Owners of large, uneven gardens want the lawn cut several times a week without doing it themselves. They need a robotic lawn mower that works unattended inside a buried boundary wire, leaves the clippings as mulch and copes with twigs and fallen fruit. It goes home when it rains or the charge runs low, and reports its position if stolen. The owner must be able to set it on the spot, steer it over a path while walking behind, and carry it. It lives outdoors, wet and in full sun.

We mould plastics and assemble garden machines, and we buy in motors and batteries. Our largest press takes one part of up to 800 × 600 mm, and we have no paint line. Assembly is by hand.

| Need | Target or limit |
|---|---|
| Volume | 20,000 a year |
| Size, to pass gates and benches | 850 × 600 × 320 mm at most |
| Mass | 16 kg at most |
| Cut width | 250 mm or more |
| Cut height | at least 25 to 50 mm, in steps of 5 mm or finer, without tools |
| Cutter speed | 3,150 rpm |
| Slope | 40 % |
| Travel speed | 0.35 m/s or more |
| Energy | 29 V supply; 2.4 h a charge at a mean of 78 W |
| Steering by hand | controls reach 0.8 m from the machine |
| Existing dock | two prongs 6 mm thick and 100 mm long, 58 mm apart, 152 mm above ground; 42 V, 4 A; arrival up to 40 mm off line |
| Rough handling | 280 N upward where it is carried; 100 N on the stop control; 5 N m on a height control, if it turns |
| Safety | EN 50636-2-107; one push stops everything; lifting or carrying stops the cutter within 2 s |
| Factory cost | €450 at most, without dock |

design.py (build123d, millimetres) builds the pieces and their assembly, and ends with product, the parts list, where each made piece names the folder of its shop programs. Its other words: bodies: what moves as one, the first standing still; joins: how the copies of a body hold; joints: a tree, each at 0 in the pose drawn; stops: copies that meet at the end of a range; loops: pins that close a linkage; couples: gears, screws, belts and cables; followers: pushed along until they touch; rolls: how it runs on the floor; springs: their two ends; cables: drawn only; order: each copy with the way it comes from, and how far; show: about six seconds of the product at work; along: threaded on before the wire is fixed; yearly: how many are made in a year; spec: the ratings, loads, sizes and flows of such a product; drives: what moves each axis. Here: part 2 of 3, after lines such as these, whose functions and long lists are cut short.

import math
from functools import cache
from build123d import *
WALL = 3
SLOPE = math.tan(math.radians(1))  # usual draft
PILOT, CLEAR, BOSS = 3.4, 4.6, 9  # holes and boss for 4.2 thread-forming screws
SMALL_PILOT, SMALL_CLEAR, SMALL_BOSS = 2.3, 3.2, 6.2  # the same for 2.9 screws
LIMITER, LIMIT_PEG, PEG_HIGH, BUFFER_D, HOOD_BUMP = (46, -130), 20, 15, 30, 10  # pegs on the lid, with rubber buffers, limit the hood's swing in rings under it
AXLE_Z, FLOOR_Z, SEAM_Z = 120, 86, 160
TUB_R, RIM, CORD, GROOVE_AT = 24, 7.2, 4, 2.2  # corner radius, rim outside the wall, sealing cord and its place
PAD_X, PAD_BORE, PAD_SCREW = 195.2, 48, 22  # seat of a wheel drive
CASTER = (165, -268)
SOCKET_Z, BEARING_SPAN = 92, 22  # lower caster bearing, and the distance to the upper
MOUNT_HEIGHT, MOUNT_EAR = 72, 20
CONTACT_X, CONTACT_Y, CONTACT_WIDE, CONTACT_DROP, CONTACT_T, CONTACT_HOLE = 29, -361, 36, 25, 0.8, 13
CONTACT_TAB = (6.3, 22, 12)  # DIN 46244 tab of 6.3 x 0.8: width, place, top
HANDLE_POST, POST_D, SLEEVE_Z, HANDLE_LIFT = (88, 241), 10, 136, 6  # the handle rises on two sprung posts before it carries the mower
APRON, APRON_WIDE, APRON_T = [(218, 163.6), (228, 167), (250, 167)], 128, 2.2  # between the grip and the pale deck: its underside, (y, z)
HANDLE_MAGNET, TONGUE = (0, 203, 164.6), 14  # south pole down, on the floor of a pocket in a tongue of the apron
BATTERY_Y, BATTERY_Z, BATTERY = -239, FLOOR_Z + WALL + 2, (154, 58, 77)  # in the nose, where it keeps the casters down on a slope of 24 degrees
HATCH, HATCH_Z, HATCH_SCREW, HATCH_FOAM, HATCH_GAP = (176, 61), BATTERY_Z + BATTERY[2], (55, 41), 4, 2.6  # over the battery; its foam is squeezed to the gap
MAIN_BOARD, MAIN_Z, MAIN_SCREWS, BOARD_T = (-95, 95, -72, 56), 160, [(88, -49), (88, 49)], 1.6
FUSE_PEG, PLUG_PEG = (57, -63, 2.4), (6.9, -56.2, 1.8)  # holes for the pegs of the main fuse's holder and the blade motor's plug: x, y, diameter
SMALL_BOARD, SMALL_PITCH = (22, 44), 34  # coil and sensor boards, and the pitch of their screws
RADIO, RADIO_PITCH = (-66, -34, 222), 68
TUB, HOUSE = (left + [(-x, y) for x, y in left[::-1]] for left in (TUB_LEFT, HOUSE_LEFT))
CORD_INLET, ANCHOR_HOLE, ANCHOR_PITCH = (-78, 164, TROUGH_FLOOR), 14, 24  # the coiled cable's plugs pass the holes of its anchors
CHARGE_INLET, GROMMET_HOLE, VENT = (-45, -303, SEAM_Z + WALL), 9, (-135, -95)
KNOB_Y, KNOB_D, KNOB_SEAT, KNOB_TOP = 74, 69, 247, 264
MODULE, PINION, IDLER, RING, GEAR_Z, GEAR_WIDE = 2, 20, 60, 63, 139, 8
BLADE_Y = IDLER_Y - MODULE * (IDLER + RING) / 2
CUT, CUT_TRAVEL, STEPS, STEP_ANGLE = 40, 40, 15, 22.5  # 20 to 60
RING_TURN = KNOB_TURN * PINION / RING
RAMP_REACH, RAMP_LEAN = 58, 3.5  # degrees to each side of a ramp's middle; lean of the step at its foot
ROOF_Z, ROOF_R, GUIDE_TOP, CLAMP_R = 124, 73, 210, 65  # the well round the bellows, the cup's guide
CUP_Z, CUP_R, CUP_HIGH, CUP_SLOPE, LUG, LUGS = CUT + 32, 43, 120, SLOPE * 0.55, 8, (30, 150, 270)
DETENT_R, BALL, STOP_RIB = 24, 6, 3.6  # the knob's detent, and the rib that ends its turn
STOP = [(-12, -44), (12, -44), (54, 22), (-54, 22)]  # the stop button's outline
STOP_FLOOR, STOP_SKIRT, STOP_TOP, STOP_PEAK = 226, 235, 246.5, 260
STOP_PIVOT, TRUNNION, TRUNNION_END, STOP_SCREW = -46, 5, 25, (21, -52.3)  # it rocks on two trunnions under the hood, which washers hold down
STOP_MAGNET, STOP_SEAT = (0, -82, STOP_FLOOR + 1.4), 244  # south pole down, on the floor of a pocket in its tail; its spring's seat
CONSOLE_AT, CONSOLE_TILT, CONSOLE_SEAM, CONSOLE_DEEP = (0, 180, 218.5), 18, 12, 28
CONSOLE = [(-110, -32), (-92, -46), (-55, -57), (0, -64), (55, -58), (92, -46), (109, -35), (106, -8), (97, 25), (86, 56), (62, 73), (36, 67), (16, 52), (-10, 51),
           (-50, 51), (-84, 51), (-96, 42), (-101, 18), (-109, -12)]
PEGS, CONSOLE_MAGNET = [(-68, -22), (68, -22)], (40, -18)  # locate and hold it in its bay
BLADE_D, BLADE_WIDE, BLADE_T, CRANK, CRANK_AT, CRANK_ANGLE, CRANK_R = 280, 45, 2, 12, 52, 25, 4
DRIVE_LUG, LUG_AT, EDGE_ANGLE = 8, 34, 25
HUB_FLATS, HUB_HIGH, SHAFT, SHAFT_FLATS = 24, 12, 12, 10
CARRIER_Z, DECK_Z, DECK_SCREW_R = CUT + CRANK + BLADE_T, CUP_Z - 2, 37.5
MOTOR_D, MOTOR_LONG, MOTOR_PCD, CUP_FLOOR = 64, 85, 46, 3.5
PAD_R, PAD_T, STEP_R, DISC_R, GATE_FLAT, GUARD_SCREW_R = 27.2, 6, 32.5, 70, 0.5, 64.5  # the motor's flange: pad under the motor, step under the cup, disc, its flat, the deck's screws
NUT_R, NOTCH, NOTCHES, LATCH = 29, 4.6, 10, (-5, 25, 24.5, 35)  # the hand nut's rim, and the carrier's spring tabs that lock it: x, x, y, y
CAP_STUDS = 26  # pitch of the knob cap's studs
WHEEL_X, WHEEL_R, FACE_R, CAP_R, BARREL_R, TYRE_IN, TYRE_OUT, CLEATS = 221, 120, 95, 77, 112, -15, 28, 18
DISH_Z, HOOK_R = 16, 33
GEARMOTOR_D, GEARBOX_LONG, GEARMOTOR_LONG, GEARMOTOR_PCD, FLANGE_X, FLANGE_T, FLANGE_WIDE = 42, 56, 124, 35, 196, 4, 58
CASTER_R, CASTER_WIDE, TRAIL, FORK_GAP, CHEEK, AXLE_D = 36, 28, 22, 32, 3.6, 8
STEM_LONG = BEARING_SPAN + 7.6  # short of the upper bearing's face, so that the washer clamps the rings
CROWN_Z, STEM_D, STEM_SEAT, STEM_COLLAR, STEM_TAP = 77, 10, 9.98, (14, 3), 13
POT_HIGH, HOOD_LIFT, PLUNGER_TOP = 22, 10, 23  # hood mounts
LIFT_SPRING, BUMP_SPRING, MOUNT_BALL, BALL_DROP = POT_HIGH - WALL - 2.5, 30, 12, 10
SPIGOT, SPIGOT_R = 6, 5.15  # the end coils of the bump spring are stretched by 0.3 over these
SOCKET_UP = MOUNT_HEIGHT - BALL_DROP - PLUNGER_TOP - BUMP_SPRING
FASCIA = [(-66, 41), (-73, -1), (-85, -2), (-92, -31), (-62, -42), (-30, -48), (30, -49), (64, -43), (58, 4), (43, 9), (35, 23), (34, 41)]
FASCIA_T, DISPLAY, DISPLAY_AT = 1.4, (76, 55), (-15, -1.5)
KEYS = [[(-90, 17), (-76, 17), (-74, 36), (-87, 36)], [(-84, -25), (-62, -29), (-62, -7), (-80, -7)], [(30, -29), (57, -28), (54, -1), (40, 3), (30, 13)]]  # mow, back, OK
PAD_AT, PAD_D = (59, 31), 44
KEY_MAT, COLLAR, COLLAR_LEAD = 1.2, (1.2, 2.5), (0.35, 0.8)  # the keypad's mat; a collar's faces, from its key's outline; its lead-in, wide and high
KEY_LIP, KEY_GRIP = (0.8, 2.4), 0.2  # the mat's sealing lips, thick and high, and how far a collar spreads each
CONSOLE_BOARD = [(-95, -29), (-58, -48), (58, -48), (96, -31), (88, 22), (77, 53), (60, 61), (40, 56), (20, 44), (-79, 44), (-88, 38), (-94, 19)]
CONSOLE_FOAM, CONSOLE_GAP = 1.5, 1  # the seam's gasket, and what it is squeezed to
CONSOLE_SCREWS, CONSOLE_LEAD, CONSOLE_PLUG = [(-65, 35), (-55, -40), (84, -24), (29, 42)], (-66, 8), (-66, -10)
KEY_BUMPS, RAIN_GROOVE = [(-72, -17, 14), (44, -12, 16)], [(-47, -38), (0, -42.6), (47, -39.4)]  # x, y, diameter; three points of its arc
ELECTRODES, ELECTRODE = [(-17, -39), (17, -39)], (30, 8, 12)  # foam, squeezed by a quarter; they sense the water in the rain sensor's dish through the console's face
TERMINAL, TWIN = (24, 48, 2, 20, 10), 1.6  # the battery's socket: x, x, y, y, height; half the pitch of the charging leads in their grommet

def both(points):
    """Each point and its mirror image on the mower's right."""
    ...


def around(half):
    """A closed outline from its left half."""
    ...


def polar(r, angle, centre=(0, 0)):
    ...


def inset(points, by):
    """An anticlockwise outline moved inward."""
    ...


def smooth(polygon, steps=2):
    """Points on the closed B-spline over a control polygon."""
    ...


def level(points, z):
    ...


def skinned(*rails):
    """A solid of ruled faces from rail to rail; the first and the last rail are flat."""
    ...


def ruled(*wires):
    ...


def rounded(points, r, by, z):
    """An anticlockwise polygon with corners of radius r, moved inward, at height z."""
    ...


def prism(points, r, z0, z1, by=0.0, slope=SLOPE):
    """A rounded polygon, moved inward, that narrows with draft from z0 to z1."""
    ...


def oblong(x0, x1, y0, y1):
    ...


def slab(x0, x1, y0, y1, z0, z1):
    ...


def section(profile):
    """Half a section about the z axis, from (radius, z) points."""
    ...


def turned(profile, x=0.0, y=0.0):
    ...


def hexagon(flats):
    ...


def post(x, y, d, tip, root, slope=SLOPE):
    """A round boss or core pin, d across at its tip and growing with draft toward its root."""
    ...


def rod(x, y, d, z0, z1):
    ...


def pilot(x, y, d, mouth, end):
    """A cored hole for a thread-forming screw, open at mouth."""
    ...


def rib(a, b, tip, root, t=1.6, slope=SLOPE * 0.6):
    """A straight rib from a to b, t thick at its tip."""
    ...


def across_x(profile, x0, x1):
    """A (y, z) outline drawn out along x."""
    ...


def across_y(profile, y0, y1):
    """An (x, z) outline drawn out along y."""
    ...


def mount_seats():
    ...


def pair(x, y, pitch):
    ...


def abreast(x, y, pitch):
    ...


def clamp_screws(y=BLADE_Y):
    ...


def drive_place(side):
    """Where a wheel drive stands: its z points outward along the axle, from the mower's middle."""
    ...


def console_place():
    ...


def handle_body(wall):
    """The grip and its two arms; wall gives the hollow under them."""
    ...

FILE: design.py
def under_apron(lift=0.0):
    """All under the handle's apron."""
    (_, low), (end, high) = APRON[0], APRON[-1]
    return across_x([(150, SEAM_Z - 1), (end, SEAM_Z - 1), *[(y, z + lift) for y, z in [*APRON[::-1], (150, low)]]], -100, 100) & across_y(around([(APRON_WIDE / 2 + 3, SEAM_Z - 1), (APRON_WIDE / 2 + 1, high + 4)]), 150, end)


def make_handle(staked=True):
    """In the mower's frame. Lifting it takes the magnet in its tongue away from a sensor under the lid; the rim of the magnet's pocket is heat-staked over it."""
    (x, y, z), half, front = HANDLE_MAGNET, APRON_WIDE / 2, APRON[0][0]
    with BuildPart() as handle:
        add(handle_body(0))
        add(prism(around([(TONGUE / 2, y - TONGUE / 2), (TONGUE / 2, front), (half, front), (half, APRON[-1][0] - 2)]), 4, SEAM_Z + 1, 172) & under_apron(APRON_T))
        add([handle_body(WALL), under_apron()], mode=Mode.SUBTRACT)
        rim = [(4.2, z + 3.9), (2.2, z + 3.9), (2.2, z + 3)] if staked else [(4.2, z + 4.4), (3.1, z + 4.4)]
        add(turned([(4.3, z), *rim, (3.06, z + 3), (3.06, z)], x, y))
        add(rod(x, y, 6.12, z, z + 3), mode=Mode.SUBTRACT)
        inside = handle_body(WALL / 2)
        add([rib((u, 230), (u, 280), 172, 186) & inside for u in (-45, -15, 15, 45)] + [rib((u, 220), (u, 265), SEAM_Z + 1, 177, 1.8) & inside for u, _ in both([HANDLE_POST])])
        add([post(u, v, BOSS, SEAM_Z, 174.6) for u, v in both([HANDLE_POST])])
        add([pilot(u, v, PILOT, SEAM_Z, 174.2) for u, v in both([HANDLE_POST])], mode=Mode.SUBTRACT)
    return handle.part


def make_charging_contact():
    """An angle of strip with an upright tab for its lead, drawn with its top leg's underside at z = 0 and the back of its face at y = -1."""
    t, (wide, tab, top) = CONTACT_T, CONTACT_TAB
    with BuildPart() as contact:
        with BuildSketch(Plane.YZ) as side:
            Polygon((-t - 1, -CONTACT_DROP), (-1, -CONTACT_DROP), (-1, 0), (tab + t, 0), (tab + t, top), (tab, top), (tab, t), (-t - 1, t), align=None)
            for corner, r in (((-1, 0), 2 * t), ((-t - 1, t), 3 * t), ((tab, t), 2 * t), ((tab + t, 0), 3 * t)):
                fillet(side.vertices().sort_by_distance((*corner, 0))[0], r)
        extrude(amount=CONTACT_WIDE / 2, both=True)
        add([slab(s * wide / 2, s * CONTACT_WIDE, tab - 3, tab + 2, -1, top + 1) for s in (1, -1)], mode=Mode.SUBTRACT)
        with Locations((0, CONTACT_HOLE, t)):
            Hole(CLEAR / 2)
    return contact.part


# ---------------------------------------------------------------- cutting height

def toothed(teeth, phase):
    """Outline of a spur gear, pressure angle 20 degrees, with a tooth at the angle phase."""
    pitch = MODULE * teeth / 2
    base, root, tip = pitch * math.cos(math.radians(20)), pitch - 1.25 * MODULE, pitch + MODULE
    involute = lambda r: math.tan(a := math.acos(min(base / r, 1))) - a
    half = lambda r: math.degrees((math.pi * MODULE / 4 - 0.12) / pitch + involute(pitch) - involute(r))
    start, edges = max(base, root), []
    radii = (start, (start + 2 * pitch + tip) / 4, tip)
    for k in range(teeth):
        a, b = phase + 360 * k / teeth, phase + 360 * (k + 1) / teeth
        up, down = ([polar(r, a + way * half(r)) for r in radii[::-way]] for way in (-1, 1))
        gap = [down[-1], *([polar(root, a + half(start)), polar(root, b - half(start))] if root < base else []), polar(start, b - half(start))]
        edges += [Edge.make_three_point_arc(*up), Edge.make_line(up[-1], down[0]), Edge.make_three_point_arc(*down), *(Edge.make_line(p, q) for p, q in zip(gap, gap[1:]))]
    return Face(Wire(edges))


def make_height_pinion():
    """z = 0 at the gears' underside; its hollow shaft carries the knob."""
    shoulder, seat = KNOB_SEAT - 11.05 - GEAR_Z, KNOB_SEAT + 0.4 - GEAR_Z
    with BuildPart() as pinion:
        extrude(toothed(PINION, 270 + 180 / PINION), GEAR_WIDE, dir=(0, 0, 1))
        revolve(section([(0, 1), (11.2, 1), (10.2, shoulder), (8.06, shoulder), (7.94, seat - 0.4), (7.5, seat), (0, seat)]), Axis.Z)
        add(prism(hexagon(SHAFT_FLATS), 0.6, seat - 1, seat + 10, slope=CUP_SLOPE))
        revolve(section([(0, 0), (8.8, 0), (8.4, 0.5), (7.4, shoulder - 4), (5.4, shoulder - 2), (5.2, seat - 5), (0, seat - 5)]), Axis.Z, mode=Mode.SUBTRACT)
        revolve(section([(11.3, 3), (15.3, 3), (15.4, GEAR_WIDE), (11.2, GEAR_WIDE)]), Axis.Z, mode=Mode.SUBTRACT)
        add(pilot(0, 0, PILOT, seat + 10, seat - 2.5), mode=Mode.SUBTRACT)
    return pinion.part


def make_idler_gear():
    """Its web overhangs the teeth and keeps the pinion and the ring down."""
    web, pitch = GEAR_WIDE + 0.4, MODULE * IDLER / 2
    with BuildPart() as idler:
        extrude(toothed(IDLER, 90), web, dir=(0, 0, 1))
        revolve(section([(0, web), (pitch + 3.5, web), (pitch + 3.5, web + 2.4), (9, web + 2.4), (8.9, 13), (0, 13)]), Axis.Z)
        revolve(section([(8.8, 0), (pitch - 5, 0), (pitch - 5.2, web), (9, web)]), Axis.Z, mode=Mode.SUBTRACT)
        add([rib(polar(8, a), polar(pitch - 4.5, a), 2, web + 1) for a in range(0, 360, 60)])
        revolve(section([(0, 0), (6.2, 0), (5.8, 0.4), (5.7, 13), (0, 13)]), Axis.Z, mode=Mode.SUBTRACT)
    return idler.part


def ramp_z(angle):
    """Height of a ramp over the gears' underside, at an angle from its middle."""
    rate = CUT_TRAVEL / RING_TURN
    return CUP_Z + CUP_HIGH - 10 + LUG / 2 - GEAR_Z - LUG / 2 / math.cos(math.atan(math.degrees(rate) / 48)) + rate * angle


def over_ramps(inner, lower=0.0):
    """The room over the three ramps, from a radius outward."""
    angles = range(-RAMP_REACH, RAMP_REACH + 1, 4)
    ramp = Face.make_surface_from_curves(*[Edge.make_spline([Vector(*polar(r, a), ramp_z(a) - lower) for a in angles], parameters=list(angles)) for r in (inner, 58)])
    return [Solid.extrude(ramp, Vector(*polar(56 * math.tan(math.radians(RAMP_LEAN)), -RAMP_REACH - 90), 56)).rotate(Axis.Z, a) for a in LUGS]


def make_height_ring():
    """z = 0 at the gears' underside; three open ramps lift the cup's lugs."""
    foot, top, root = ROOF_Z + WALL - GEAR_Z, ramp_z(RAMP_REACH - 2), MODULE * (RING / 2 - 1.25)
    with BuildPart() as ring:
        extrude(toothed(RING, 90 + 180 / RING), GEAR_WIDE, dir=(0, 0, 1))
        revolve(section([(51.6, 0), (root - 2.6, 0), (root - 2.8, GEAR_WIDE - 2.8), (51.6, GEAR_WIDE - 2.8)]), Axis.Z, mode=Mode.SUBTRACT)
        revolve(section([(0, foot), (51.4, foot), (51.7, GEAR_WIDE - 1), (51.1, top), (0, top)]), Axis.Z)
        revolve(section([(0, foot), (48.7, foot), (48.25, foot + 0.5), (47.55, top), (0, top)]), Axis.Z, mode=Mode.SUBTRACT)
        add(over_ramps(42), mode=Mode.SUBTRACT)
    return ring.part


def make_height_knob():
    """z = 0 on the lid's boss; a ring of notches under it takes the detent ball."""
    top, r = KNOB_TOP - KNOB_SEAT, KNOB_D / 2
    with BuildPart() as knob:
        revolve(section([(0, 0.4), (9.3, 0.4), (9.5, top - 3), (DETENT_R - 2, top - 3), (DETENT_R - 1.8, 1.5), (DETENT_R + 1.8, 1.5), (DETENT_R + 2, top - 3), (r - 3.2, top - 3), (r - 2.5, 1),
                         (r, 1), (r, 3), (r - 0.4, top - 2), (r - 2.4, top), (0, top)]), Axis.Z)
        add(rib((-8.5, 0), (-DETENT_R + 1.2, 0), 1.5, top - 2, STOP_RIB))
        with PolarLocations(DETENT_R, round(360 / STEP_ANGLE)):
            add(across_x([(-3.1, 0.5), (3.1, 0.5), (0, 3.6)], -2.6, 2.6), mode=Mode.SUBTRACT)
        # the scale's ticks, one for every second notch
        with PolarLocations(r, 8, start_angle=STEP_ANGLE):
            add(prism([(-11, -0.9), (2, -1.7), (2, 1.7), (-11, 0.9)], 0.6, top + 1, top - 0.8), mode=Mode.SUBTRACT)
        add(prism(hexagon(SHAFT_FLATS + 0.2), 0.6, -0.6, 10.5, slope=CUP_SLOPE), mode=Mode.SUBTRACT)
        revolve(section([(0, 10), (CLEAR / 2, 10), (CLEAR / 2, 12), (5.4, 12), (5.5, top - 1.2), (17, top - 1.2), (17, top), (0, top)]), Axis.Z, mode=Mode.SUBTRACT)
        add([rod(x, y, 4.4, top - 4, top) for x, y in pair(0, 0, CAP_STUDS)], mode=Mode.SUBTRACT)
    return knob.part


def make_knob_cap():
    """z = 0 at the floor of the knob's recess; two soft studs button it in, so that it can be pulled off the screw."""
    with BuildPart() as cap:
        revolve(section([(0, 0), (16.9, 0), (16.9, 1.2), (14, 1.8), (0, 1.8)]), Axis.Z)
        add([turned([(0, -4.4), (1.4, -4.4), (2.6, -2.3), (2.6, -1.9), (2.15, -1.8), (2.15, 0.5), (0, 0.5)], x, y) for x, y in pair(0, 0, CAP_STUDS)])
        add(slab(-2, 2, -9, 3, 1.3, 2), mode=Mode.SUBTRACT)
    return cap.part


# ---------------------------------------------------------------- mowing unit

def make_motor_cup():
    """z = 0 at its underside."""
    rim = CUP_R + CUP_SLOPE * CUP_HIGH
    with BuildPart() as cup:
        revolve(section([(PAD_R + 0.4, 0), (CUP_R - 0.6, 0), (CUP_R + 0.005, 0.6), (rim, CUP_HIGH), (rim - 2.6, CUP_HIGH), (CUP_R - 2.8, CUP_FLOOR), (PAD_R + 0.4, CUP_FLOOR)]), Axis.Z)
        revolve(section(oblong(28.95, 31.55, CUP_FLOOR - 1.5, CUP_FLOOR)), Axis.Z, mode=Mode.SUBTRACT)  # for an O-ring 58 x 2, against the motor's face
        with BuildSketch(Plane.YZ.offset(CUP_R - 0.5)) as lug:
            with Locations((0, CUP_HIGH - 5)):
                Rectangle(LUG, 10)
            fillet(lug.vertices().group_by(Axis.Y)[0], LUG / 2 - 0.01)
        arm = extrude(amount=9.5, mode=Mode.PRIVATE)
        add([(arm - slab(CUP_R + 1.6, CUP_R + 7, -1.8, 1.8, CUP_HIGH - 7, CUP_HIGH + 1)).rotate(Axis.Z, a) for a in LUGS])
        add([post(*polar(DECK_SCREW_R, a), BOSS - 0.6, 15, 1) for a in range(0, 360, 90)])
        add([rib(polar(DECK_SCREW_R + 2, a), polar(CUP_R - 1.5, a), 15, 1, 4.5) for a in range(0, 360, 90)])
        add([pilot(*polar(DECK_SCREW_R, a), PILOT, 0, 12.5) for a in range(0, 360, 90)], mode=Mode.SUBTRACT)
    return cup.part


def guard_screws():
    return [polar(GUARD_SCREW_R, a) for a in range(0, 360, 45)]


def make_motor_flange():
    """z = 0 under the bellows. The motor is screwed to its pad, metal to metal, and sheds its heat through the fins into the blade's draught; the cup stops on its step."""
    step, draft = CUP_Z - DECK_Z, 3 * SLOPE
    pad = step + CUP_FLOOR
    with BuildPart() as flange:
        revolve(section([(13.2, pad), (PAD_R - 0.1, pad), (PAD_R, step), (STEP_R - 0.1, step), (STEP_R, 0), (DISC_R, 0), (DISC_R - 0.15, -WALL), (PAD_R + 1.3, -WALL), (PAD_R + 0.8, pad - PAD_T),
                         (19, pad - PAD_T), (18, step), (13.1, step)]), Axis.Z)
        add(slab(DISC_R - GATE_FLAT, DISC_R + 1, -12, 12, -WALL - 1, 1), mode=Mode.SUBTRACT)
        with PolarLocations(0, 20, start_angle=9):
            add(rib((31, 0), (55, 0), -8, -1, 1.6, draft))
        add([post(x, y, BOSS - 1, 10, -1, 2 * SLOPE) for x, y in guard_screws()])
        add([post(x, y, 3.4, 8, -WALL - 1, 0.9 * SLOPE) for x, y in guard_screws()], mode=Mode.SUBTRACT)
        add([post(*polar(MOTOR_PCD / 2, a), 4.4, pad + 1, -2, SLOPE) for a in range(45, 360, 90)] + [post(*polar(DECK_SCREW_R, a), CLEAR, 1, -WALL - 1, SLOPE) for a in range(0, 360, 90)], mode=Mode.SUBTRACT)
    return flange.part


def make_mowing_deck():
    """In the frame of the motor's flange, under whose rim it hangs: smooth inside, with ribs on its back."""
    hub, back_of_roof = DISC_R + 1, [(80, -13), (143, -17)]
    with BuildPart() as deck:
        revolve(section([(58, -WALL), (hub, -WALL), *back_of_roof, (149.2, -22), (150, -30.5), (150, -33), (147, -33), (146.3, -23.6), (141.8, -20), (78.6, -16), (hub - 1.4, -2 * WALL), (58, -2 * WALL)]), Axis.Z)
        over_roof = turned([(hub, -5), (147.4, -5), (148.6, -24), (146.8, -23), *[(r, z - 1) for r, z in back_of_roof[::-1]]])
        with PolarLocations(0, 24, start_angle=7.5):
            add(rib((hub - 2, 0), (151, 0), -5, -25, 1.8) & over_roof)
        add([rod(x, y, CLEAR, -7, 0) for x, y in guard_screws()], mode=Mode.SUBTRACT)
    return deck.part


def bellows_folds():
    return [(47.5 + 10 * (k % 2), 2 + (ROOF_Z - DECK_Z - 4) * k / 10) for k in range(11)]


def make_motor_bellows():
    """z = 0 under its lower flange; a bead on each flange, squeezed by a fifth, seals past the screws."""
    top, folds = ROOF_Z - DECK_Z, bellows_folds()
    with BuildPart() as bellows:
        revolve(section([(STEP_R + 0.5, 0), (folds[0][0] + 1.1, 0), *[(r + 1.1, z) for r, z in folds], (CLAMP_R + 5.5, top - 2), (CLAMP_R + 5.5, top), (folds[-1][0] - 1.1, top),
                         *[(r - 1.1, z) for r, z in folds[::-1]], (STEP_R + 0.5, 2)]), Axis.Z)
        add([turned([(r - 0.9, z - 0.2), (r + 0.9, z - 0.2), (r + 0.4, z + 0.5), (r - 0.4, z + 0.5)]) for r, z in ((DECK_SCREW_R + 3.7, 2), (CLAMP_R - 3.3, top))])
        add([rod(*polar(DECK_SCREW_R, a), CLEAR, -1, 3) for a in range(0, 360, 90)] + [rod(x, y, SMALL_CLEAR, top - 3, top + 1) for x, y in clamp_screws(0)], mode=Mode.SUBTRACT)
    return bellows.part


def make_clamp_ring():
    with BuildPart() as ring:
        revolve(section([(CLAMP_R - 5, 0), (CLAMP_R + 3.8, 0), (CLAMP_R + 4, -4), (CLAMP_R + 5.8, -4), (CLAMP_R + 6, WALL), (CLAMP_R - 5, WALL)]), Axis.Z)
        add([rod(x, y, SMALL_CLEAR, -1, WALL + 1) for x, y in clamp_screws(0)], mode=Mode.SUBTRACT)
    return ring.part


def make_drive_hub():
    """Hexagon inside and out; one in each wheel and one in the blade's carrier."""
    with BuildPart() as hub:
        with BuildSketch() as plan:
            RegularPolygon(HUB_FLATS / 2, 6, major_radius=False)
            fillet(plan.vertices(), 1.5)
            add(Face(rounded(hexagon(SHAFT_FLATS + 0.1), 0.5, 0, 0)), mode=Mode.SUBTRACT)
        extrude(amount=HUB_HIGH)
    return hub.part


def hub_pocket(z):
    """The room of a drive hub, round which a piece is moulded."""
    return prism(hexagon(HUB_FLATS), 1.5, z, z + HUB_HIGH, slope=0)


def make_blade_carrier():
    """z = 0 on the blade; two lugs drive it. Two spring tabs beside the blade click into the hand nut's rim, and are pressed up to undo it."""
    tip, root, inner, outer = LATCH
    with BuildPart() as carrier:
        revolve(section([(0, 0), (45, 0), (45, WALL), (0, WALL)]), Axis.Z)
        add(prism(hexagon(HUB_FLATS + 6.4), 4.5, 1, WALL + HUB_HIGH - 1))
        add([rib(polar(16, a), polar(42, a), 6, 1) for a in (-28, 0, 28, 152, 180, 208)])
        with PolarLocations(0, 2):
            add(prism(oblong(tip - 1.5, root, inner - 1.5, 50), 0.6, WALL + 1, -1, slope=0), mode=Mode.SUBTRACT)
            add([slab(tip, root + 1, inner, outer, 0, 2), across_y([(-2, 1), (-2, -BLADE_T - 2), (-1, -BLADE_T - 2), (2, -BLADE_T), (2.05, 1)], inner + 0.2, NUT_R) & prism(oblong(-2, 2.05, inner + 0.2, NUT_R), 0.3, 1, -5)])
        add([post(x, 0, DRIVE_LUG - 0.5, -BLADE_T - 4, 1, CUP_SLOPE) for x in (-LUG_AT, LUG_AT)])
        add([post(x, 0, 3, -BLADE_T - 2, 7) for x in (-LUG_AT, LUG_AT)], mode=Mode.SUBTRACT)
        add([hub_pocket(WALL), rod(0, 0, SHAFT + 0.2, -1, 5)], mode=Mode.SUBTRACT)
    return carrier.part


def make_blade():
    """z = 0 under its cranked tips, which are ground on both sides."""
    t, tip, turn = BLADE_T, BLADE_D / 2, math.radians(CRANK_ANGLE)
    run, step = CRANK / math.tan(turn), BLADE_T * math.tan(turn / 2)
    with BuildPart() as blade:
        with BuildSketch(Plane.XZ) as side:
            Polygon(*around([(CRANK_AT, CRANK), (CRANK_AT + run, 0), (tip, 0), (tip, t), (CRANK_AT + run + step, t), (CRANK_AT + step, CRANK + t)]), align=None)
            for x, r in ((CRANK_AT, CRANK_R), (CRANK_AT + step, CRANK_R + t), (CRANK_AT + run, CRANK_R + t), (CRANK_AT + run + step, CRANK_R)):
                fillet([v for v in side.vertices() if abs(abs(v.X) - x) < 0.001], r)
        extrude(amount=BLADE_WIDE / 2, both=True)
        Cylinder(tip - 0.01, 60, mode=Mode.INTERSECT)
        with Locations((0, 0, CRANK + t)):
            Hole(SHAFT / 2 + 0.1)
            with GridLocations(2 * LUG_AT, 0, 2, 1):
                Hole(DRIVE_LUG / 2)
        edge, bevel = BLADE_WIDE / 2, (t + 0.5) / math.tan(math.radians(EDGE_ANGLE))
        add([across_x([(s * edge, 0.3), (s * (edge + 1), 0.3), (s * (edge + 1), t + 0.8), (s * (edge - bevel), t + 0.8)], end * (CRANK_AT + run + 6), end * (tip + 1)) for s in (1, -1) for end in (1, -1)], mode=Mode.SUBTRACT)
    return blade.part


def make_hand_nut():
    """z = 0 against the blade; moulded round a steel nut, and notched for the carrier's tabs."""
    with BuildPart() as knob:
        revolve(section([(0, 0), (NUT_R, 0), (NUT_R, -2.5), (0, -2.5)]), Axis.Z)
        add(prism(hexagon(19), 3, -1, -10.5))
        add([rib(polar(9, a), polar(NUT_R - 1, a), -10.5, -1, 3) for a in range(0, 360, 72)])
        with PolarLocations(0, NOTCHES, start_angle=90):
            add(prism(oblong(LATCH[2] - 0.3, NUT_R + 2, -NOTCH / 2, NOTCH / 2), 0.3, -3, 1, slope=0), mode=Mode.SUBTRACT)
        add([Pos(0, 0, -2.5) * Rot(180, 0, 0) * make_blade_nut(), rod(0, 0, 8.4, -12, 1)], mode=Mode.SUBTRACT)
    return knob.part


# ---------------------------------------------------------------- wheels

def make_drive_wheel():
    face, wall = TYRE_OUT + 2, TYRE_OUT - 3
    with BuildPart() as wheel:
        revolve(section([(0, 3), (40, 3), (50, DISH_Z), (CAP_R, DISH_Z), (CAP_R + 0.1, DISH_Z + 3), (FACE_R - 5, face), (FACE_R - 0.8, face), (FACE_R - 0.05, face - 0.8), (FACE_R, wall), (BARREL_R - 0.4, wall),
                         (BARREL_R, TYRE_IN), (BARREL_R - 2.8, TYRE_IN), (BARREL_R - 3.3, wall - 3), (FACE_R - 2.8, wall - 3), (FACE_R - 3, face - 3), (FACE_R - 4.2, face - 3), (CAP_R + 3, DISH_Z + 1.6),
                         (CAP_R + 2.8, DISH_Z - 3), (51.4, DISH_Z - 3), (41.4, 0), (0, 0)]), Axis.Z)
        add(prism(hexagon(HUB_FLATS + 6.6), 4.5, 1, 1 - HUB_HIGH))
        hollow = turned([(0, 1), (41, 1), (51, DISH_Z - 2), (CAP_R + 2, DISH_Z - 2), (CAP_R + 2.2, DISH_Z + 2.4), (FACE_R - 4.4, face - 2), (FACE_R - 2, face - 2), (FACE_R - 2, wall - 2), (BARREL_R - 2, wall - 2), (BARREL_R - 2, -20), (0, -20)])
        with PolarLocations(0, 12, start_angle=15):
            add(rib((14.5, 0), (BARREL_R, 0), -9, face, 1.6) & hollow)
        add([hub_pocket(-HUB_HIGH), rod(0, 0, SHAFT + 0.2, -1, 5)], mode=Mode.SUBTRACT)
        add([slab(s * (HOOK_R - 4), s * (HOOK_R + 0.1), -4.4, 4.4, -1, 4) for s in (1, -1)], mode=Mode.SUBTRACT)
    return wheel.part


def make_tyre():
    """Moulded over the wheel: a side wall, a band and two staggered rows of cleats."""
    middle, band_r = (TYRE_IN + TYRE_OUT) / 2, BARREL_R + 2.6
    with BuildPart() as tyre:
        revolve(section([(BARREL_R, TYRE_IN), (band_r - 0.2, TYRE_IN), (band_r + 0.2, middle), (band_r - 0.2, TYRE_OUT - 1), (band_r - 1.2, TYRE_OUT), (FACE_R - 0.036, TYRE_OUT), (FACE_R, TYRE_OUT - 3), (BARREL_R - 0.4, TYRE_OUT - 3)]), Axis.Z)
        for end, start in ((TYRE_OUT - 1, 0), (TYRE_IN + 1, 180 / CLEATS)):
            ends = [(middle, WHEEL_R, 4.6), (end, WHEEL_R - 0.4, 3.6)]
            cleat = ruled(*[Wire([Edge.make_three_point_arc(*[(*polar(r, a), z) for a in (-half, 0, half)]),
                                  *Wire.make_polygon([(*polar(q, a), z) for q, a in ((r, half), (band_r - 1, half + 0.6), (band_r - 1, -half - 0.6), (r, -half))], close=False).edges()]) for z, r, half in ends])
            with PolarLocations(0, CLEATS, start_angle=start):
                add(cleat)
    return tyre.part


def make_wheel_cap():
    """In the wheel's frame: a disc with a raised crescent, and two hooks behind it that let go when it is prised off."""
    face = DISH_Z + 2.4
    with BuildPart() as cap:
        revolve(section([(0, face), (CAP_R - 0.4, face), (CAP_R - 0.3, DISH_Z), (0, DISH_Z)]), Axis.Z)
        with BuildSketch(Plane.XY.offset(face)):
            with Locations((-40, 0)):
                Ellipse(66, 52)
            with Locations((-66, 2)):
                Ellipse(40, 36, mode=Mode.SUBTRACT)
            Circle(CAP_R - 3, mode=Mode.INTERSECT)
        extrude(amount=1.2)
        add(slab(-20, 20, CAP_R - 1.1, CAP_R + 1, DISH_Z - 1, face + 1), mode=Mode.SUBTRACT)  # a flat for the gate and a screwdriver
        hook = [(HOOK_R - 1.9, face - 1), (HOOK_R - 1.7, -3.4), (HOOK_R - 0.6, -3.4), (HOOK_R + 0.7, -1), (HOOK_R + 0.7, -0.65), (HOOK_R - 0.1, 0.15), (HOOK_R, face - 1)]
        add([across_y([(s * x, z) for x, z in hook], -5, 5) & prism(oblong(-50, 50, -4.2, 4.2), 1, face, -4, slope=CUP_SLOPE) for s in (1, -1)])
    return cap.part


def make_drive_flange():
    """z = 0 on the gearbox's face: a spigot into the tub, and a seat for the shaft seal."""
    with BuildPart() as flange:
        with BuildSketch():
            RectangleRounded(FLANGE_WIDE, FLANGE_WIDE, 7)
            with GridLocations(2 * PAD_SCREW, 2 * PAD_SCREW, 2, 2):
                Circle(CLEAR / 2, mode=Mode.SUBTRACT)
        extrude(amount=FLANGE_T, taper=1)
        revolve(section([(0, 1), (13.5, 1), (13.3, 11), (0, 11)]), Axis.Z)
        revolve(section([(21.3, 0), (21.4, -6), (23.2, -6), (23.8, -5.4), (23.9, 0)]), Axis.Z)
        revolve(section([(0, 0), (11.05, 0), (11.05, 2.1), (8, 2.1), (8, 3.8), (10.95, 3.8), (10.95, 10.5), (11.4, 11), (0, 11)]), Axis.Z, mode=Mode.SUBTRACT)
        add([rod(*polar(GEARMOTOR_PCD / 2, a), 4.5, -1, 5) for a in range(0, 360, 90)], mode=Mode.SUBTRACT)
    return flange.part


def make_drive_gasket():
    """Squeezed from 1 to 0.8 when the flange stops on the tub's bosses."""
    with BuildPart() as gasket:
        with BuildSketch():
            Circle(PAD_BORE / 2 + 2.5)
            Circle(PAD_BORE / 2, mode=Mode.SUBTRACT)
        extrude(amount=1)
    return gasket.part


def make_caster_wheel():
    half = CASTER_WIDE / 2
    side = [(AXLE_D / 2 + 0.15, 0), (AXLE_D / 2 + 0.3, FORK_GAP / 2 - 0.4), (7.2, FORK_GAP / 2 - 0.4), (7.5, 1.6), (CASTER_R - 4, 1.6), (CASTER_R - 3.8, half), (CASTER_R - 2, half)]
    with BuildPart() as wheel:
        with BuildSketch(Plane.XZ):
            with BuildLine():
                Polyline(*[(r, -z) for r, z in side[:0:-1]], *side)
                ThreePointArc(side[-1], (CASTER_R, 0), (side[-1][0], -half))
            make_face()
        revolve(axis=Axis.Z)
        for way in (1, -1):
            add([rib(polar(6.5, a), polar(CASTER_R - 3.2, a), way * 8, 0) for a in range(0, 360, 60)])
    return wheel.part


def make_caster_fork():
    """On the swivel axis, z from the ground; the wheel trails toward +y."""
    inside, outside = FORK_GAP / 2, FORK_GAP / 2 + CHEEK
    with BuildPart() as fork:
        with BuildSketch(Plane.YZ) as side:
            Polygon((-16, CROWN_Z + 4), (-15, CROWN_Z - 6), (TRAIL - 9, CASTER_R - 9), (TRAIL + 9, CASTER_R - 9), (TRAIL + 11, CROWN_Z - 6), (TRAIL + 11.3, CROWN_Z + 4), align=None)
            fillet(side.vertices().group_by(Axis.Y)[0], 6)
        extrude(amount=outside + 1, both=True)
        add(across_y(around([(inside + 0.2, CASTER_R - 10), (outside, CASTER_R - 10), (outside + 0.5, CROWN_Z + 4)]), -30, 50), mode=Mode.INTERSECT)
        add(across_y(around([(inside + 0.1, CASTER_R - 11), (inside - 0.4, CROWN_Z)]), -30, 50), mode=Mode.SUBTRACT)
        add(post(0, 0, 17.4, SOCKET_Z - 3, CROWN_Z + 1))
        add([rib(polar(7, a), polar(r, a), CROWN_Z + 9, CROWN_Z + 1, 2.4) for a, r in ((0, 19), (90, 31), (180, 19), (60, 33), (120, 33))])
        add(rod(0, 0, 10, CROWN_Z - 1, SOCKET_Z), mode=Mode.SUBTRACT)
        add(Solid.make_cylinder(AXLE_D / 2 + 0.05, 60, Plane((-30, TRAIL, CASTER_R), z_dir=(1, 0, 0))), mode=Mode.SUBTRACT)
    return fork.part


def make_caster_stem():
    """z = 0 at the shoulder under the lower bearing; knurled where the fork is moulded round it, tapped M5."""
    top, foot, seat, (collar_d, collar) = STEM_LONG, CROWN_Z - SOCKET_Z, STEM_SEAT / 2, STEM_COLLAR
    with BuildPart() as stem:
        revolve(section([(0, foot), (STEM_D / 2, foot), (STEM_D / 2, -collar), (collar_d / 2, -collar), (collar_d / 2, 0), (seat, 0), (seat, top - 0.5), (seat - 0.5, top), (0, top)]), Axis.Z)
        revolve(section([(0, top), (2.5, top), (2.5, top - STEM_TAP), (2.1, top - STEM_TAP), (2.1, top - STEM_TAP - 3), (0, top - STEM_TAP - 4.3)]), Axis.Z, mode=Mode.SUBTRACT)
    return stem.part


def make_caster_axle():
    """z = 0 under its head; grooved for a DIN 6799 clip of size 7."""
    groove = FORK_GAP + 2 * CHEEK + 0.7
    with BuildPart() as axle:
        revolve(section([(0, -2.5), (5.5, -2.5), (6, -2), (6, 0), (AXLE_D / 2, 0), (AXLE_D / 2, groove), (3.5, groove), (3.5, groove + 0.95), (AXLE_D / 2, groove + 0.95), (AXLE_D / 2, groove + 2.5),
                         (AXLE_D / 2 - 0.5, groove + 3), (0, groove + 3)]), Axis.Z)
    return axle.part

# ---------------------------------------------------------------- hood mounts and stop button

def make_mount_pot():
    """z = 0 on its seat; guides the plunger and holds the lift spring down."""
    with BuildPart() as pot:
        with BuildSketch():
            SlotCenterToCenter(2 * MOUNT_EAR, 12, rotation=90)
            with GridLocations(0, 2 * MOUNT_EAR, 1, 2):
                Circle(CLEAR / 2, mode=Mode.SUBTRACT)
        extrude(amount=WALL)
        revolve(section([(0, 0), (12.8, 0), (12.4, POT_HIGH - 1), (11.4, POT_HIGH), (0, POT_HIGH)]), Axis.Z)
        revolve(section([(0, 0), (10.2, 0), (9.8, 0.4), (9.6, POT_HIGH - WALL), (6.7, POT_HIGH - WALL), (6.7, POT_HIGH), (0, POT_HIGH)]), Axis.Z, mode=Mode.SUBTRACT)
    return pot.part


def make_mount_plunger():
    collar, top = POT_HIGH - WALL - HOOD_LIFT, PLUNGER_TOP + SPIGOT
    with BuildPart() as plunger:
        revolve(section([(5.1, 0), (9.4, 0), (9.4, 2.5), (7.7, 2.5), (7.6, collar), (6.55, collar), (6.4, PLUNGER_TOP), (SPIGOT_R, PLUNGER_TOP), (SPIGOT_R, top - 1), (4.4, top), (0, top),
                         (0, top - 2.5), (2.7, top - 2.5), (2.8, PLUNGER_TOP - 1.5), (3.8, PLUNGER_TOP - 3), (4, collar - 1), (5, collar - 2.5)]), Axis.Z)
    return plunger.part


def make_mount_socket():
    """z = 0 on the bump spring; the hood's ball snaps in past its lip."""
    r = MOUNT_BALL / 2 + 0.1
    with BuildPart() as socket:
        revolve(section([(1.6, -SPIGOT), (4.4, -SPIGOT), (SPIGOT_R, 1 - SPIGOT), (SPIGOT_R, 0), (8.6, 0), (8.6, 1.5), (8.1, SOCKET_UP + 2.85), (5.3, SOCKET_UP + 2.85), (1.5, 4)]), Axis.Z)
        with Locations((0, 0, SOCKET_UP)):
            Sphere(r, mode=Mode.SUBTRACT)
    return socket.part


def make_mount_ball():
    """z = 0 under the hood's well, whose keys keep it from turning with its screw."""
    with BuildPart() as ball:
        revolve(section([(0, 0), (7.5, 0), (7.5, -2.4), (3.5, -3.6), (3.5, -BALL_DROP), (0, -BALL_DROP)]), Axis.Z)
        with Locations((0, 0, -BALL_DROP)):
            Sphere(MOUNT_BALL / 2)
        add([pilot(0, 0, PILOT, 0, -BALL_DROP - 3.5), slab(-8, 8, -1.25, 1.25, -1.4, 1)], mode=Mode.SUBTRACT)
    return ball.part


def coil(outer, wire, length):
    with BuildPart() as spring:
        revolve(section(oblong(outer / 2 - wire, outer / 2, 0, length)), Axis.Z)
    return spring.part


def make_lift_spring():
    return coil(17.6, 0.9, LIFT_SPRING)


def make_bump_spring():
    return coil(14.4, 2.2, BUMP_SPRING)


def make_stop_spring():
    return coil(13, 0.8, STOP_SEAT - STOP_FLOOR)


def make_detent_spring():
    return coil(5.6, 0.8, 11.7)


def stop_peak(wall):
    low, high = [(-5, -24), (5, -24), (33, 19), (-33, 19)], [(-3.4, -12), (3.4, -12), (17, 12), (-17, 12)]
    return ruled(rounded(low, 3.6, wall * 1.2, STOP_TOP - 1 - wall), rounded(high, 2.6, wall * 0.4, STOP_PEAK - wall))


def make_stop_button():
    """In the mower's frame. It rocks down wherever it is pressed, and its tail lifts the magnet away from the stop sensor."""
    (x, y, z), skirt, wall = STOP_MAGNET, STOP_SKIRT, 2.2
    tail = oblong(-6.5, 6.5, y - 6.5, STOP[0][1] + 8)
    with BuildPart() as button:
        add(prism(tail, 6, skirt, skirt + 6))
        add(prism(tail, 6, skirt - 1, skirt + 6 - wall, wall), mode=Mode.SUBTRACT)
        add([prism(STOP, 7, skirt, STOP_TOP), stop_peak(0)])
        add([prism(STOP, 7, skirt - 1, STOP_TOP - wall, wall), stop_peak(wall)], mode=Mode.SUBTRACT)
        add([Solid.make_cylinder(TRUNNION / 2, TRUNNION_END - 5, Plane((side * 5, STOP_PIVOT, skirt), z_dir=(side, 0, 0))) for side in (1, -1)])
        add([rib(polar(r, a), polar(-r, a), foot, STOP_PEAK - 1.2, t) for a in (45, 135) for r, foot, t in ((7.2, STOP_SEAT, 1.4), (5.2, STOP_SEAT - 4, 1.2))])
        add(post(x, y, 9.6, STOP_FLOOR, skirt + 5, CUP_SLOPE))
        add(post(x, y, 6.12, z, skirt + 7, CUP_SLOPE), mode=Mode.SUBTRACT)
    return button.part


def make_hood_buffer():
    """z = 0 on the lid; stretched over its peg."""
    r, bore = BUFFER_D / 2, LIMIT_PEG / 2 - 0.2
    with BuildPart() as buffer:
        revolve(section([(bore + 0.8, 0), (r, 0), (r - 0.15, PEG_HIGH - 1), (r - 1.2, PEG_HIGH), (bore, PEG_HIGH), (bore + 0.25, 0.6)]), Axis.Z)
    return buffer.part


# ---------------------------------------------------------------- console

def console_body(*steps):
    """A body on the console's outline, through (inset, z) steps."""
    return skinned(*[level(inset(smooth(CONSOLE), by), z) for by, z in steps])


def key_shapes(grow, low, high, slope=SLOPE):
    return [prism(key, 3.5, low, high, -grow, slope) for key in KEYS] + [post(*PAD_AT, PAD_D + 2 * grow, high, low, slope)]


def key_bodies(*steps):
    """Bodies on the outlines of the keys and the pad, through (growth, z) steps."""
    pad = [(0, steps[0][1]), *[(PAD_D / 2 + grow, z) for grow, z in steps], (0, steps[-1][1])]
    return [ruled(*[rounded(key, 3.5, -grow, z) for grow, z in steps]) for key in KEYS] + [turned(pad, *PAD_AT)]


def display_frame(grow):
    (x, y), (wide, high) = DISPLAY_AT, DISPLAY
    return oblong(x - wide / 2 - grow, x + wide / 2 + grow, y - high / 2 - grow, y + high / 2 + grow)


def make_console_cover():
    (bore, outside), (lead, rise) = COLLAR, COLLAR_LEAD
    tip, taper = KEY_MAT - CONSOLE_SEAM, SLOPE * CONSOLE_SEAM
    with BuildPart() as cover:
        add(console_body((0, -CONSOLE_SEAM), (0.2, -3), (3, 0)))
        add(console_body((2.4, -CONSOLE_SEAM - 1), (2.8, -4.2), (4.2, -WALL)), mode=Mode.SUBTRACT)
        add([post(x, y, SMALL_BOSS, -CONSOLE_SEAM, -2) for x, y in CONSOLE_SCREWS])
        add([pilot(x, y, SMALL_PILOT, -CONSOLE_SEAM, -4) for x, y in CONSOLE_SCREWS], mode=Mode.SUBTRACT)
        add(key_bodies((outside - lead, tip), (outside, tip + rise), (outside + taper, -2)))  # collars that seal between the keypad's lips
        add(key_bodies((bore + lead, tip), (bore, tip + rise), (bore - taper, -WALL)), mode=Mode.SUBTRACT)
        add([prism(FASCIA, 4, -FASCIA_T, 1, -0.15, 0), prism(display_frame(3.2), 2, -4, 1, 0, 0), *key_shapes(0.4, -4, 1, 0)], mode=Mode.SUBTRACT)
    return cover.part


def make_console_base():
    board = -CONSOLE_SEAM - BOARD_T
    with BuildPart() as base:
        add(console_body((0, -CONSOLE_SEAM - CONSOLE_GAP), (0.04, -CONSOLE_SEAM - 2.5), (1.2, -CONSOLE_SEAM - 4.5), (8, -CONSOLE_DEEP)))
        add(console_body((2.65, -CONSOLE_SEAM - 2), (2.75, -CONSOLE_SEAM + 2)))
        add(console_body((4.1, -CONSOLE_SEAM + 3), (4.3, -CONSOLE_SEAM - 4.5), (9.6, WALL - CONSOLE_DEEP)), mode=Mode.SUBTRACT)
        add([post(x, y, 11.2, board, 1 - CONSOLE_DEEP) for x, y in CONSOLE_SCREWS] + [post(*CONSOLE_MAGNET, 20, 7.2 - CONSOLE_DEEP, 1 - CONSOLE_DEEP)])
        add([post(x, y, SMALL_BOSS, 9.5 - CONSOLE_DEEP, 1 - CONSOLE_DEEP) for x, y in abreast(*CONSOLE_LEAD, ANCHOR_PITCH)])
        add([pilot(x, y, SMALL_PILOT, -CONSOLE_DEEP, 7.5 - CONSOLE_DEEP) for x, y in abreast(*CONSOLE_LEAD, ANCHOR_PITCH)], mode=Mode.SUBTRACT)
        add([turned([(0, 1), (8.2, 1), (4.4, 7.6), (0, 7.6)], x, y).moved(Pos(0, 0, -CONSOLE_DEEP)) for x, y in PEGS])
        add([turned([(0, -1), (6.3, -1), (2.7, 5.3), (0, 5.3)], x, y).moved(Pos(0, 0, -CONSOLE_DEEP)) for x, y in PEGS], mode=Mode.SUBTRACT)
        add(turned([(0, -1), (9, -1), (7.9, 1.2), (7.65, 5.2), (0, 5.2)], *CONSOLE_MAGNET).moved(Pos(0, 0, -CONSOLE_DEEP)), mode=Mode.SUBTRACT)
        add([post(x, y, 7.4, board - 1.6, -CONSOLE_DEEP - 1) for x, y in CONSOLE_SCREWS], mode=Mode.SUBTRACT)
        add([rod(x, y, SMALL_CLEAR, board - 3, board + 1) for x, y in CONSOLE_SCREWS] + [rod(*CONSOLE_LEAD, ANCHOR_HOLE, -CONSOLE_DEEP - 1, 4 - CONSOLE_DEEP)], mode=Mode.SUBTRACT)
    return base.part


def make_cord_anchor():
    """z = 0 on the wall's outer face. One is moulded on to each end of the coiled cable; its spigot seals the hole, and two screws take the pull."""
    r = ANCHOR_HOLE / 2 + 0.25
    with BuildPart() as anchor:
        with BuildSketch():
            SlotCenterToCenter(ANCHOR_PITCH, 10)
            Circle(r + 2.2)
            with Locations(*abreast(0, 0, ANCHOR_PITCH)):
                Circle(SMALL_CLEAR / 2, mode=Mode.SUBTRACT)
        extrude(amount=WALL)
        revolve(section([(0, -4), (r - 0.8, -4), (r - 0.03, -WALL), (r, 0), (4.5, 0), (4.5, WALL), (3.2, WALL + 1.5), (0, WALL + 1.5)]), Axis.Z)
        add(rod(0, 0, 4, -5, 6), mode=Mode.SUBTRACT)
    return anchor.part


def console_gasket_edges():
    return [[(round(x, 2), round(y, 2)) for x, y in inset(smooth(CONSOLE, 5), by)] for by in (0.1, 2.5)]


def make_console_gasket():
    outer, inner = console_gasket_edges()
    with BuildPart() as gasket:
        with BuildSketch():
            Polygon(*outer, align=None)
            Polygon(*inner, align=None, mode=Mode.SUBTRACT)
        extrude(amount=CONSOLE_FOAM)
    return gasket.part


def make_console_fascia():
    with BuildPart() as fascia:
        add(prism(FASCIA, 4, -FASCIA_T, 0, 0, 0))
        add(slab(-70, 40, FASCIA[0][1] - 0.4, 45, -2, 1), mode=Mode.SUBTRACT)  # room for the gate's vestige
        add([prism(display_frame(0), 1, -2, 1, 0, 0), *key_shapes(0.4, -2, 1, 0)[1:3]], mode=Mode.SUBTRACT)
        add(prism([(-54, -39), (-28, -44), (28, -45), (52, -41), (52, -34), (-54, -33)], 2.5, -0.15, 1, 0, 0), mode=Mode.SUBTRACT)  # the rain sensor's dish, and the groove that gathers its drops
        with BuildSketch(Plane.XY.offset(-0.35)):
            SlotArc(Edge.make_three_point_arc(*RAIN_GROOVE), 1.8)
        extrude(amount=1, mode=Mode.SUBTRACT)
    return fascia.part


def make_display_window():
    with BuildPart() as window:
        with BuildSketch():
            RectangleRounded(DISPLAY[0] + 6, DISPLAY[1] + 6, 2)
        extrude(amount=1.5)
    return window.part


def make_keypad():
    """A mat that lies on the board, with three keys and the direction pad; each stands over its switch on a thin skirt that folds."""
    mat, (bore, outside), (thick, high) = -CONSOLE_SEAM, COLLAR, KEY_LIP
    with BuildPart() as keypad:
        add(prism(CONSOLE_BOARD, 6, mat, mat + KEY_MAT, -1, 0))
        for lip in (outside - KEY_GRIP, bore + KEY_GRIP - thick):  # two lips round each key grip the cover's collar
            add(key_shapes(lip + thick, mat, mat + KEY_MAT + high, 0))
            add(key_shapes(lip, mat + KEY_MAT, mat + KEY_MAT + high, 0), mode=Mode.SUBTRACT)
        add([*key_shapes(0, mat + 1, 0.8, SLOPE * 0.6)[:3], turned([(0, mat + 1), (PAD_D / 2, mat + 1), (PAD_D / 2 - 0.2, 2), (PAD_D / 2 - 2, 3.5), (PAD_D / 2 - 5, 3.5), (8, 1.5), (4, 0.9), (0, 0.9)], *PAD_AT)])
        add([turned([(0, 0), (d / 2 + 0.8, 0), (d / 2 - 0.8, 1.6), (0, 1.6)], x, y) for x, y, d in KEY_BUMPS] + [turned([(0, 2), (2.4, 2), (0.8, 3.7), (0, 3.7)], *polar(13, a, PAD_AT)) for a in range(0, 360, 90)])
        add(key_shapes(-0.6, mat - 1, mat + 5.3), mode=Mode.SUBTRACT)
        (left, row), (right, _), (long, wide, _) = *ELECTRODES, ELECTRODE
        add(prism(oblong(left - long / 2, right + long / 2, row - wide / 2, row + wide / 2), 0.3, mat - 1, mat + 2, -0.5, 0), mode=Mode.SUBTRACT)
        add([prism(display_frame(3.4), 1, mat - 1, mat + 2, 0, 0), *[rod(x, y, SMALL_BOSS + 0.4, mat - 1, mat + 2) for x, y in CONSOLE_SCREWS]], mode=Mode.SUBTRACT)
    return keypad.part


# ---------------------------------------------------------------- bare boards

def bare_board(points, holes, pegs=()):
    with BuildPart() as board:
        with BuildSketch():
            Polygon(*points, align=None)
            with Locations(*holes):
                Circle(SMALL_CLEAR / 2, mode=Mode.SUBTRACT)
            for x, y, d in pegs:
                with Locations((x, y)):
                    Circle(d / 2, mode=Mode.SUBTRACT)
        extrude(amount=BOARD_T)
    return board.part


def centred(size):
    return oblong(-size[0] / 2, size[0] / 2, -size[1] / 2, size[1] / 2)


def make_main_board():
    return bare_board(oblong(*MAIN_BOARD), both(MAIN_SCREWS), [FUSE_PEG, PLUG_PEG])


def make_console_board():
    return bare_board(CONSOLE_BOARD, CONSOLE_SCREWS)


def make_coil_board():
    return bare_board(centred(SMALL_BOARD), pair(0, 0, SMALL_PITCH))


def make_sensor_board():
    return bare_board(centred(SMALL_BOARD), pair(0, 0, SMALL_PITCH))


# ---------------------------------------------------------------- bought parts

def round_part(profile, *cuts):
    with BuildPart() as part:
        revolve(section(profile), Axis.Z)
        if cuts:
            add(list(cuts), mode=Mode.SUBTRACT)
    return part.part


def make_tapping_screw(d, length):
    head, high = 1.9 * d, 0.83 * d
    recess = [slab(-a, a, -b, b, high * 0.46, high + 1) for a, b in ((d / 2, d / 9), (d / 9, d / 2))]
    return round_part([(0, -length), (d / 10, -length), (d / 2, 0.8 * d - length), (d / 2, 0), (head / 2, 0), (head / 2, high * 0.58), (head * 0.32, high), (0, high)], *recess)


def make_socket_screw(d, length, head, high, top, key):
    return round_part([(0, -length), (d / 2 - 0.5, -length), (d / 2, 0.5 - length), (d / 2, 0), (head / 2, 0), (head / 2, high * top / head / 2), (top / 2, high), (0, high)],
                      prism(hexagon(key), 0.3, high * 0.45, high + 1, slope=0))


def make_ring(bore, outside, high):
    return round_part(oblong(bore / 2, outside / 2, 0, high))


def make_o_ring(bore, cord):
    with BuildPart() as ring:
        Torus((bore + cord) / 2, cord / 2)
    return ring.part


def make_magnet(d, high):
    return round_part(oblong(0, d / 2, 0, high))


def make_ball():
    with BuildPart() as ball:
        Sphere(BALL / 2)
    return ball.part


def make_blade_nut():
    with BuildPart() as nut:
        with BuildSketch():
            RegularPolygon(6.5, 6, major_radius=False)
            Circle(4, mode=Mode.SUBTRACT)
        extrude(amount=6.8)
    return nut.part


def make_axle_clip():
    return round_part(oblong(3.5, 7, 0, 0.9), slab(0, 8, -2.9, 2.9, -1, 2))


def make_shaft_seal():
    return round_part([(6, 0), (7.5, 0), (7.5, 5), (9.5, 5), (9.5, 0), (11, 0), (11, 7), (6, 7)])


def make_grommet(d, places):
    """z = 0 on the wall's outer face; it is tight in its hole and on each cable."""
    r = GROMMET_HOLE / 2 + 0.4
    return round_part([(0, 1.5), (r + 2, 1.5), (r + 2, 0), (r, 0), (r, -WALL), (r + 0.5, -WALL), (r - 1.2, -WALL - 2), (0, -WALL - 2)], *[rod(x, 0, d, -6, 3) for x in places])


def make_vent():
    """Snap-in, with a membrane under its head; z = 0 on the lid."""
    r = GROMMET_HOLE / 2
    return round_part([(0, 4), (6, 4), (7, 3), (7, 0), (r - 0.05, 0), (r - 0.05, -WALL), (r + 0.35, -WALL), (r - 0.5, -8), (r - 1.1, -8), (r - 1.1, 2), (0, 2)],
                      slab(-6, 6, -0.6, 0.6, -9, 0), slab(-0.6, 0.6, -6, 6, -9, 0))


def make_dust_cap():
    """z = 0 on the rim of a caster's socket."""
    return round_part([(0, 1.2), (14.8, 1.2), (15.5, 0.5), (15.5, 0), (13.78, 0), (13.72, -6), (13, -7), (12.4, -7), (12.5, 0), (0, 0)])


def make_lid_seal():
    """An endless cord, on the floor of the tub's groove."""
    path = rounded(TUB, TUB_R, -GROOVE_AT, SEAM_Z - 3 + CORD / 2)
    with BuildPart() as seal:
        with BuildSketch(Plane(path @ 0, z_dir=path % 0)):
            Circle(CORD / 2)
        sweep(path=path)
    return seal.part


def make_receptacle():
    """For a DIN 46244 tab of 6.3 x 0.8, which its rolled edges grip; z = 0 at its mouth, the crimp toward +z."""
    with BuildPart() as receptacle:
        with BuildSketch():
            RectangleRounded(7.6, 2.6, 0.8)
            Rectangle(6.5, 0.74, mode=Mode.SUBTRACT)
        extrude(amount=8)
        add([slab(-3.3, 3.3, -1.3, -0.4, 7, 11), turned(oblong(1.25, 1.7, 10, 19))])
    return receptacle.part


def make_rain_electrode():
    with BuildPart() as foam:
        Box(*ELECTRODE, align=(Align.CENTER, Align.CENTER, Align.MIN))
    return foam.part


def tapped(pcd, start, depth):
    return [{"male": False, "d": 4, "pitch": 0.7, "from": [*polar(pcd / 2, a), 0], "to": [*polar(pcd / 2, a), depth]} for a in range(start, 360, 90)]


def make_wheel_motor():
    """Gearbox and motor; z = 0 on the gearbox's face, the shaft toward +z."""
    r = GEARMOTOR_D / 2
    return round_part([(SHAFT / 2 + 0.05, 2), (11, 2), (11, 0), (r, 0), (r, -GEARBOX_LONG), (r - 0.5, -GEARBOX_LONG), (r - 0.5, 14 - GEARMOTOR_LONG), (r - 2, 14 - GEARMOTOR_LONG), (r - 2, -GEARMOTOR_LONG),
                       (0, -GEARMOTOR_LONG), (0, -20), (SHAFT / 2 + 0.05, -20)], *[rod(*t["from"][:2], 4, -8, 1) for t in tapped(GEARMOTOR_PCD, 0, -8)])


def make_wheel_shaft():
    """The gearbox's output: 12 round, a hexagon of 10, tapped M6."""
    shoulder, end = WHEEL_X - HUB_HIGH - FLANGE_X, WHEEL_X + WALL - 0.1 - FLANGE_X
    with BuildPart() as shaft:
        revolve(section(oblong(0, SHAFT / 2, -20, shoulder)), Axis.Z)
        add(prism(hexagon(SHAFT_FLATS), 0.6, shoulder, end, slope=0))
        add(rod(0, 0, 6, end - 16, end + 1), mode=Mode.SUBTRACT)
    return shaft.part


def make_blade_motor():
    """z = 0 on its flange, the shaft toward -z."""
    r = MOTOR_D / 2
    return round_part([(SHAFT / 2 + 0.05, -3), (13, -3), (13, 0), (r, 0), (r, 12), (r - 0.6, 12), (r - 0.6, MOTOR_LONG - 14), (r, MOTOR_LONG - 14), (r, MOTOR_LONG - 3), (r - 3, MOTOR_LONG), (0, MOTOR_LONG),
                       (0, 60), (SHAFT / 2 + 0.05, 60)], *[rod(*t["from"][:2], 4, -1, 9) for t in tapped(MOTOR_PCD, 45, 9)])


def make_blade_shaft():
    """In the motor's frame: 12 round, a hexagon of 10, an M8 stud."""
    shoulder = CARRIER_Z + WALL + HUB_HIGH - CUP_Z - CUP_FLOOR
    with BuildPart() as shaft:
        revolve(section(oblong(0, SHAFT / 2, shoulder, 60)), Axis.Z)
        add(prism(hexagon(SHAFT_FLATS), 0.6, shoulder, shoulder - 16, slope=0))
        add(rod(0, 0, 8, shoulder - 15, shoulder - 28.8))
    return shaft.part


def make_battery():
    """24 upright cells of size 18650 under their protection board, with a keyed socket and a lifting strap on top."""
    (x0, x1, y0, y1, high), top = TERMINAL, BATTERY[2]
    with BuildPart() as pack:
        Box(*BATTERY, align=(Align.CENTER, Align.CENTER, Align.MIN))
        fillet(pack.edges(), 3)
        add(slab(x0, x1, y0, y1, top, top + high))
        add(slab(x1 - 6, x1, y0 + 1, y1 - 1, top + 2, top + high - 1), mode=Mode.SUBTRACT)
        add(across_y(around([(50, top), (36, top + 12)]), -18, 0) - across_y(around([(48, top), (35.5, top + 10.8)]), -19, 1))
    return pack.part


def make_radio_module():
    """z = 0 on its ears, against the lid's bosses."""
    with BuildPart() as module:
        with BuildSketch():
            RectangleRounded(34, 56, 3)
        extrude(amount=-11)
        with BuildSketch():
            SlotCenterToCenter(RADIO_PITCH, 9, rotation=90)
            with Locations(*pair(0, 0, RADIO_PITCH)):
                Circle(SMALL_CLEAR / 2, mode=Mode.SUBTRACT)
        extrude(amount=-BOARD_T)
    return module.part


def make_display():
    with BuildPart() as display:
        Box(DISPLAY[0] + 6, DISPLAY[1] + 6, 8, align=(Align.CENTER, Align.CENTER, Align.MIN))
    return display.part


# ---------------------------------------------------------------- assembly

SIDES = (1, -1)
DOWN = Rot(180, 0, 0)
DRIVES = [drive_place(side) * Pos(0, 0, FLANGE_X) for side in SIDES]
WHEELS = [drive_place(side) * Pos(0, 0, WHEEL_X) for side in SIDES]
CASTERS = [Pos(x, y) for x, y in both([CASTER])]
AXLES = [at * Pos(0, TRAIL, CASTER_R) * Rot(0, 90, 0) for at in CASTERS]
BEARINGS = [at * Pos(0, 0, SOCKET_Z + up) for up in (0, BEARING_SPAN) for at in CASTERS]
SEATS = [Pos(*seat) for seat in mount_seats()]
SPINDLE, KNOB, IN_BAY = Pos(0, BLADE_Y), Pos(0, KNOB_Y, KNOB_SEAT), console_place()
CONTACTS = [Pos(x, CONTACT_Y, SEAM_Z) for x in (CONTACT_X, -CONTACT_X)]
ON_HATCH, CONSOLE_BACK = Pos(0, BATTERY_Y, HATCH_Z + HATCH_GAP), IN_BAY * Pos(0, 0, -CONSOLE_DEEP)
ANCHORS = [Pos(*CORD_INLET), CONSOLE_BACK * Pos(*CONSOLE_LEAD) * DOWN]
POSTS = [Pos(x, y, SLEEVE_Z - HANDLE_LIFT) for x, y in both([HANDLE_POST])]
TABS = [at * Pos(0, CONTACT_TAB[1] + CONTACT_T / 2, CONTACT_TAB[2] - 8) for at in CONTACTS]
FORK_OUTSIDE = FORK_GAP / 2 + CHEEK + 0.2

if __name__ == "__main__":
    screw, long_screw, small_screw, clamp_screw = make_tapping_screw(4.2, 13), make_tapping_screw(4.2, 16), make_tapping_screw(2.9, 9.5), make_tapping_screw(2.9, 13)
    motor_screw, wheel_screw, stem_screw = make_socket_screw(4, 10, 7, 4, 6.9, 3), make_socket_screw(6, 16, 10.5, 3.3, 4.8, 4), make_socket_screw(5, 10, 9.5, 2.75, 3.8, 3)
    washer, wheel_washer, inner_ring, outer_ring = make_ring(5.3, 15, 1), make_ring(6.4, 18, 1.6), make_ring(10, 15.1, 8), make_ring(15.7, 26, 8)
    hub, wheel, tyre, wheel_cap, flange, gasket = make_drive_hub(), make_drive_wheel(), make_tyre(), make_wheel_cap(), make_drive_flange(), make_drive_gasket()
    wheel_motor, wheel_shaft, shaft_seal, bonded_seal = make_wheel_motor(), make_wheel_shaft(), make_shaft_seal(), make_ring(4.5, 7, 1)
    fork, stem, caster_wheel, axle, clip = make_caster_fork(), make_caster_stem(), make_caster_wheel(), make_caster_axle(), make_axle_clip()
    spacer, dust_cap, magnet, nylon_washer = make_ring(10.2, 14, BEARING_SPAN - 8), make_dust_cap(), make_magnet(12, 4), make_ring(3.2, 7, 0.5)
    pot, plunger, socket, ball, lift_spring, bump_spring = make_mount_pot(), make_mount_plunger(), make_mount_socket(), make_mount_ball(), make_lift_spring(), make_bump_spring()
    contact, receptacle, coil_board, sensor_board = make_charging_contact(), make_receptacle(), make_coil_board(), make_sensor_board()
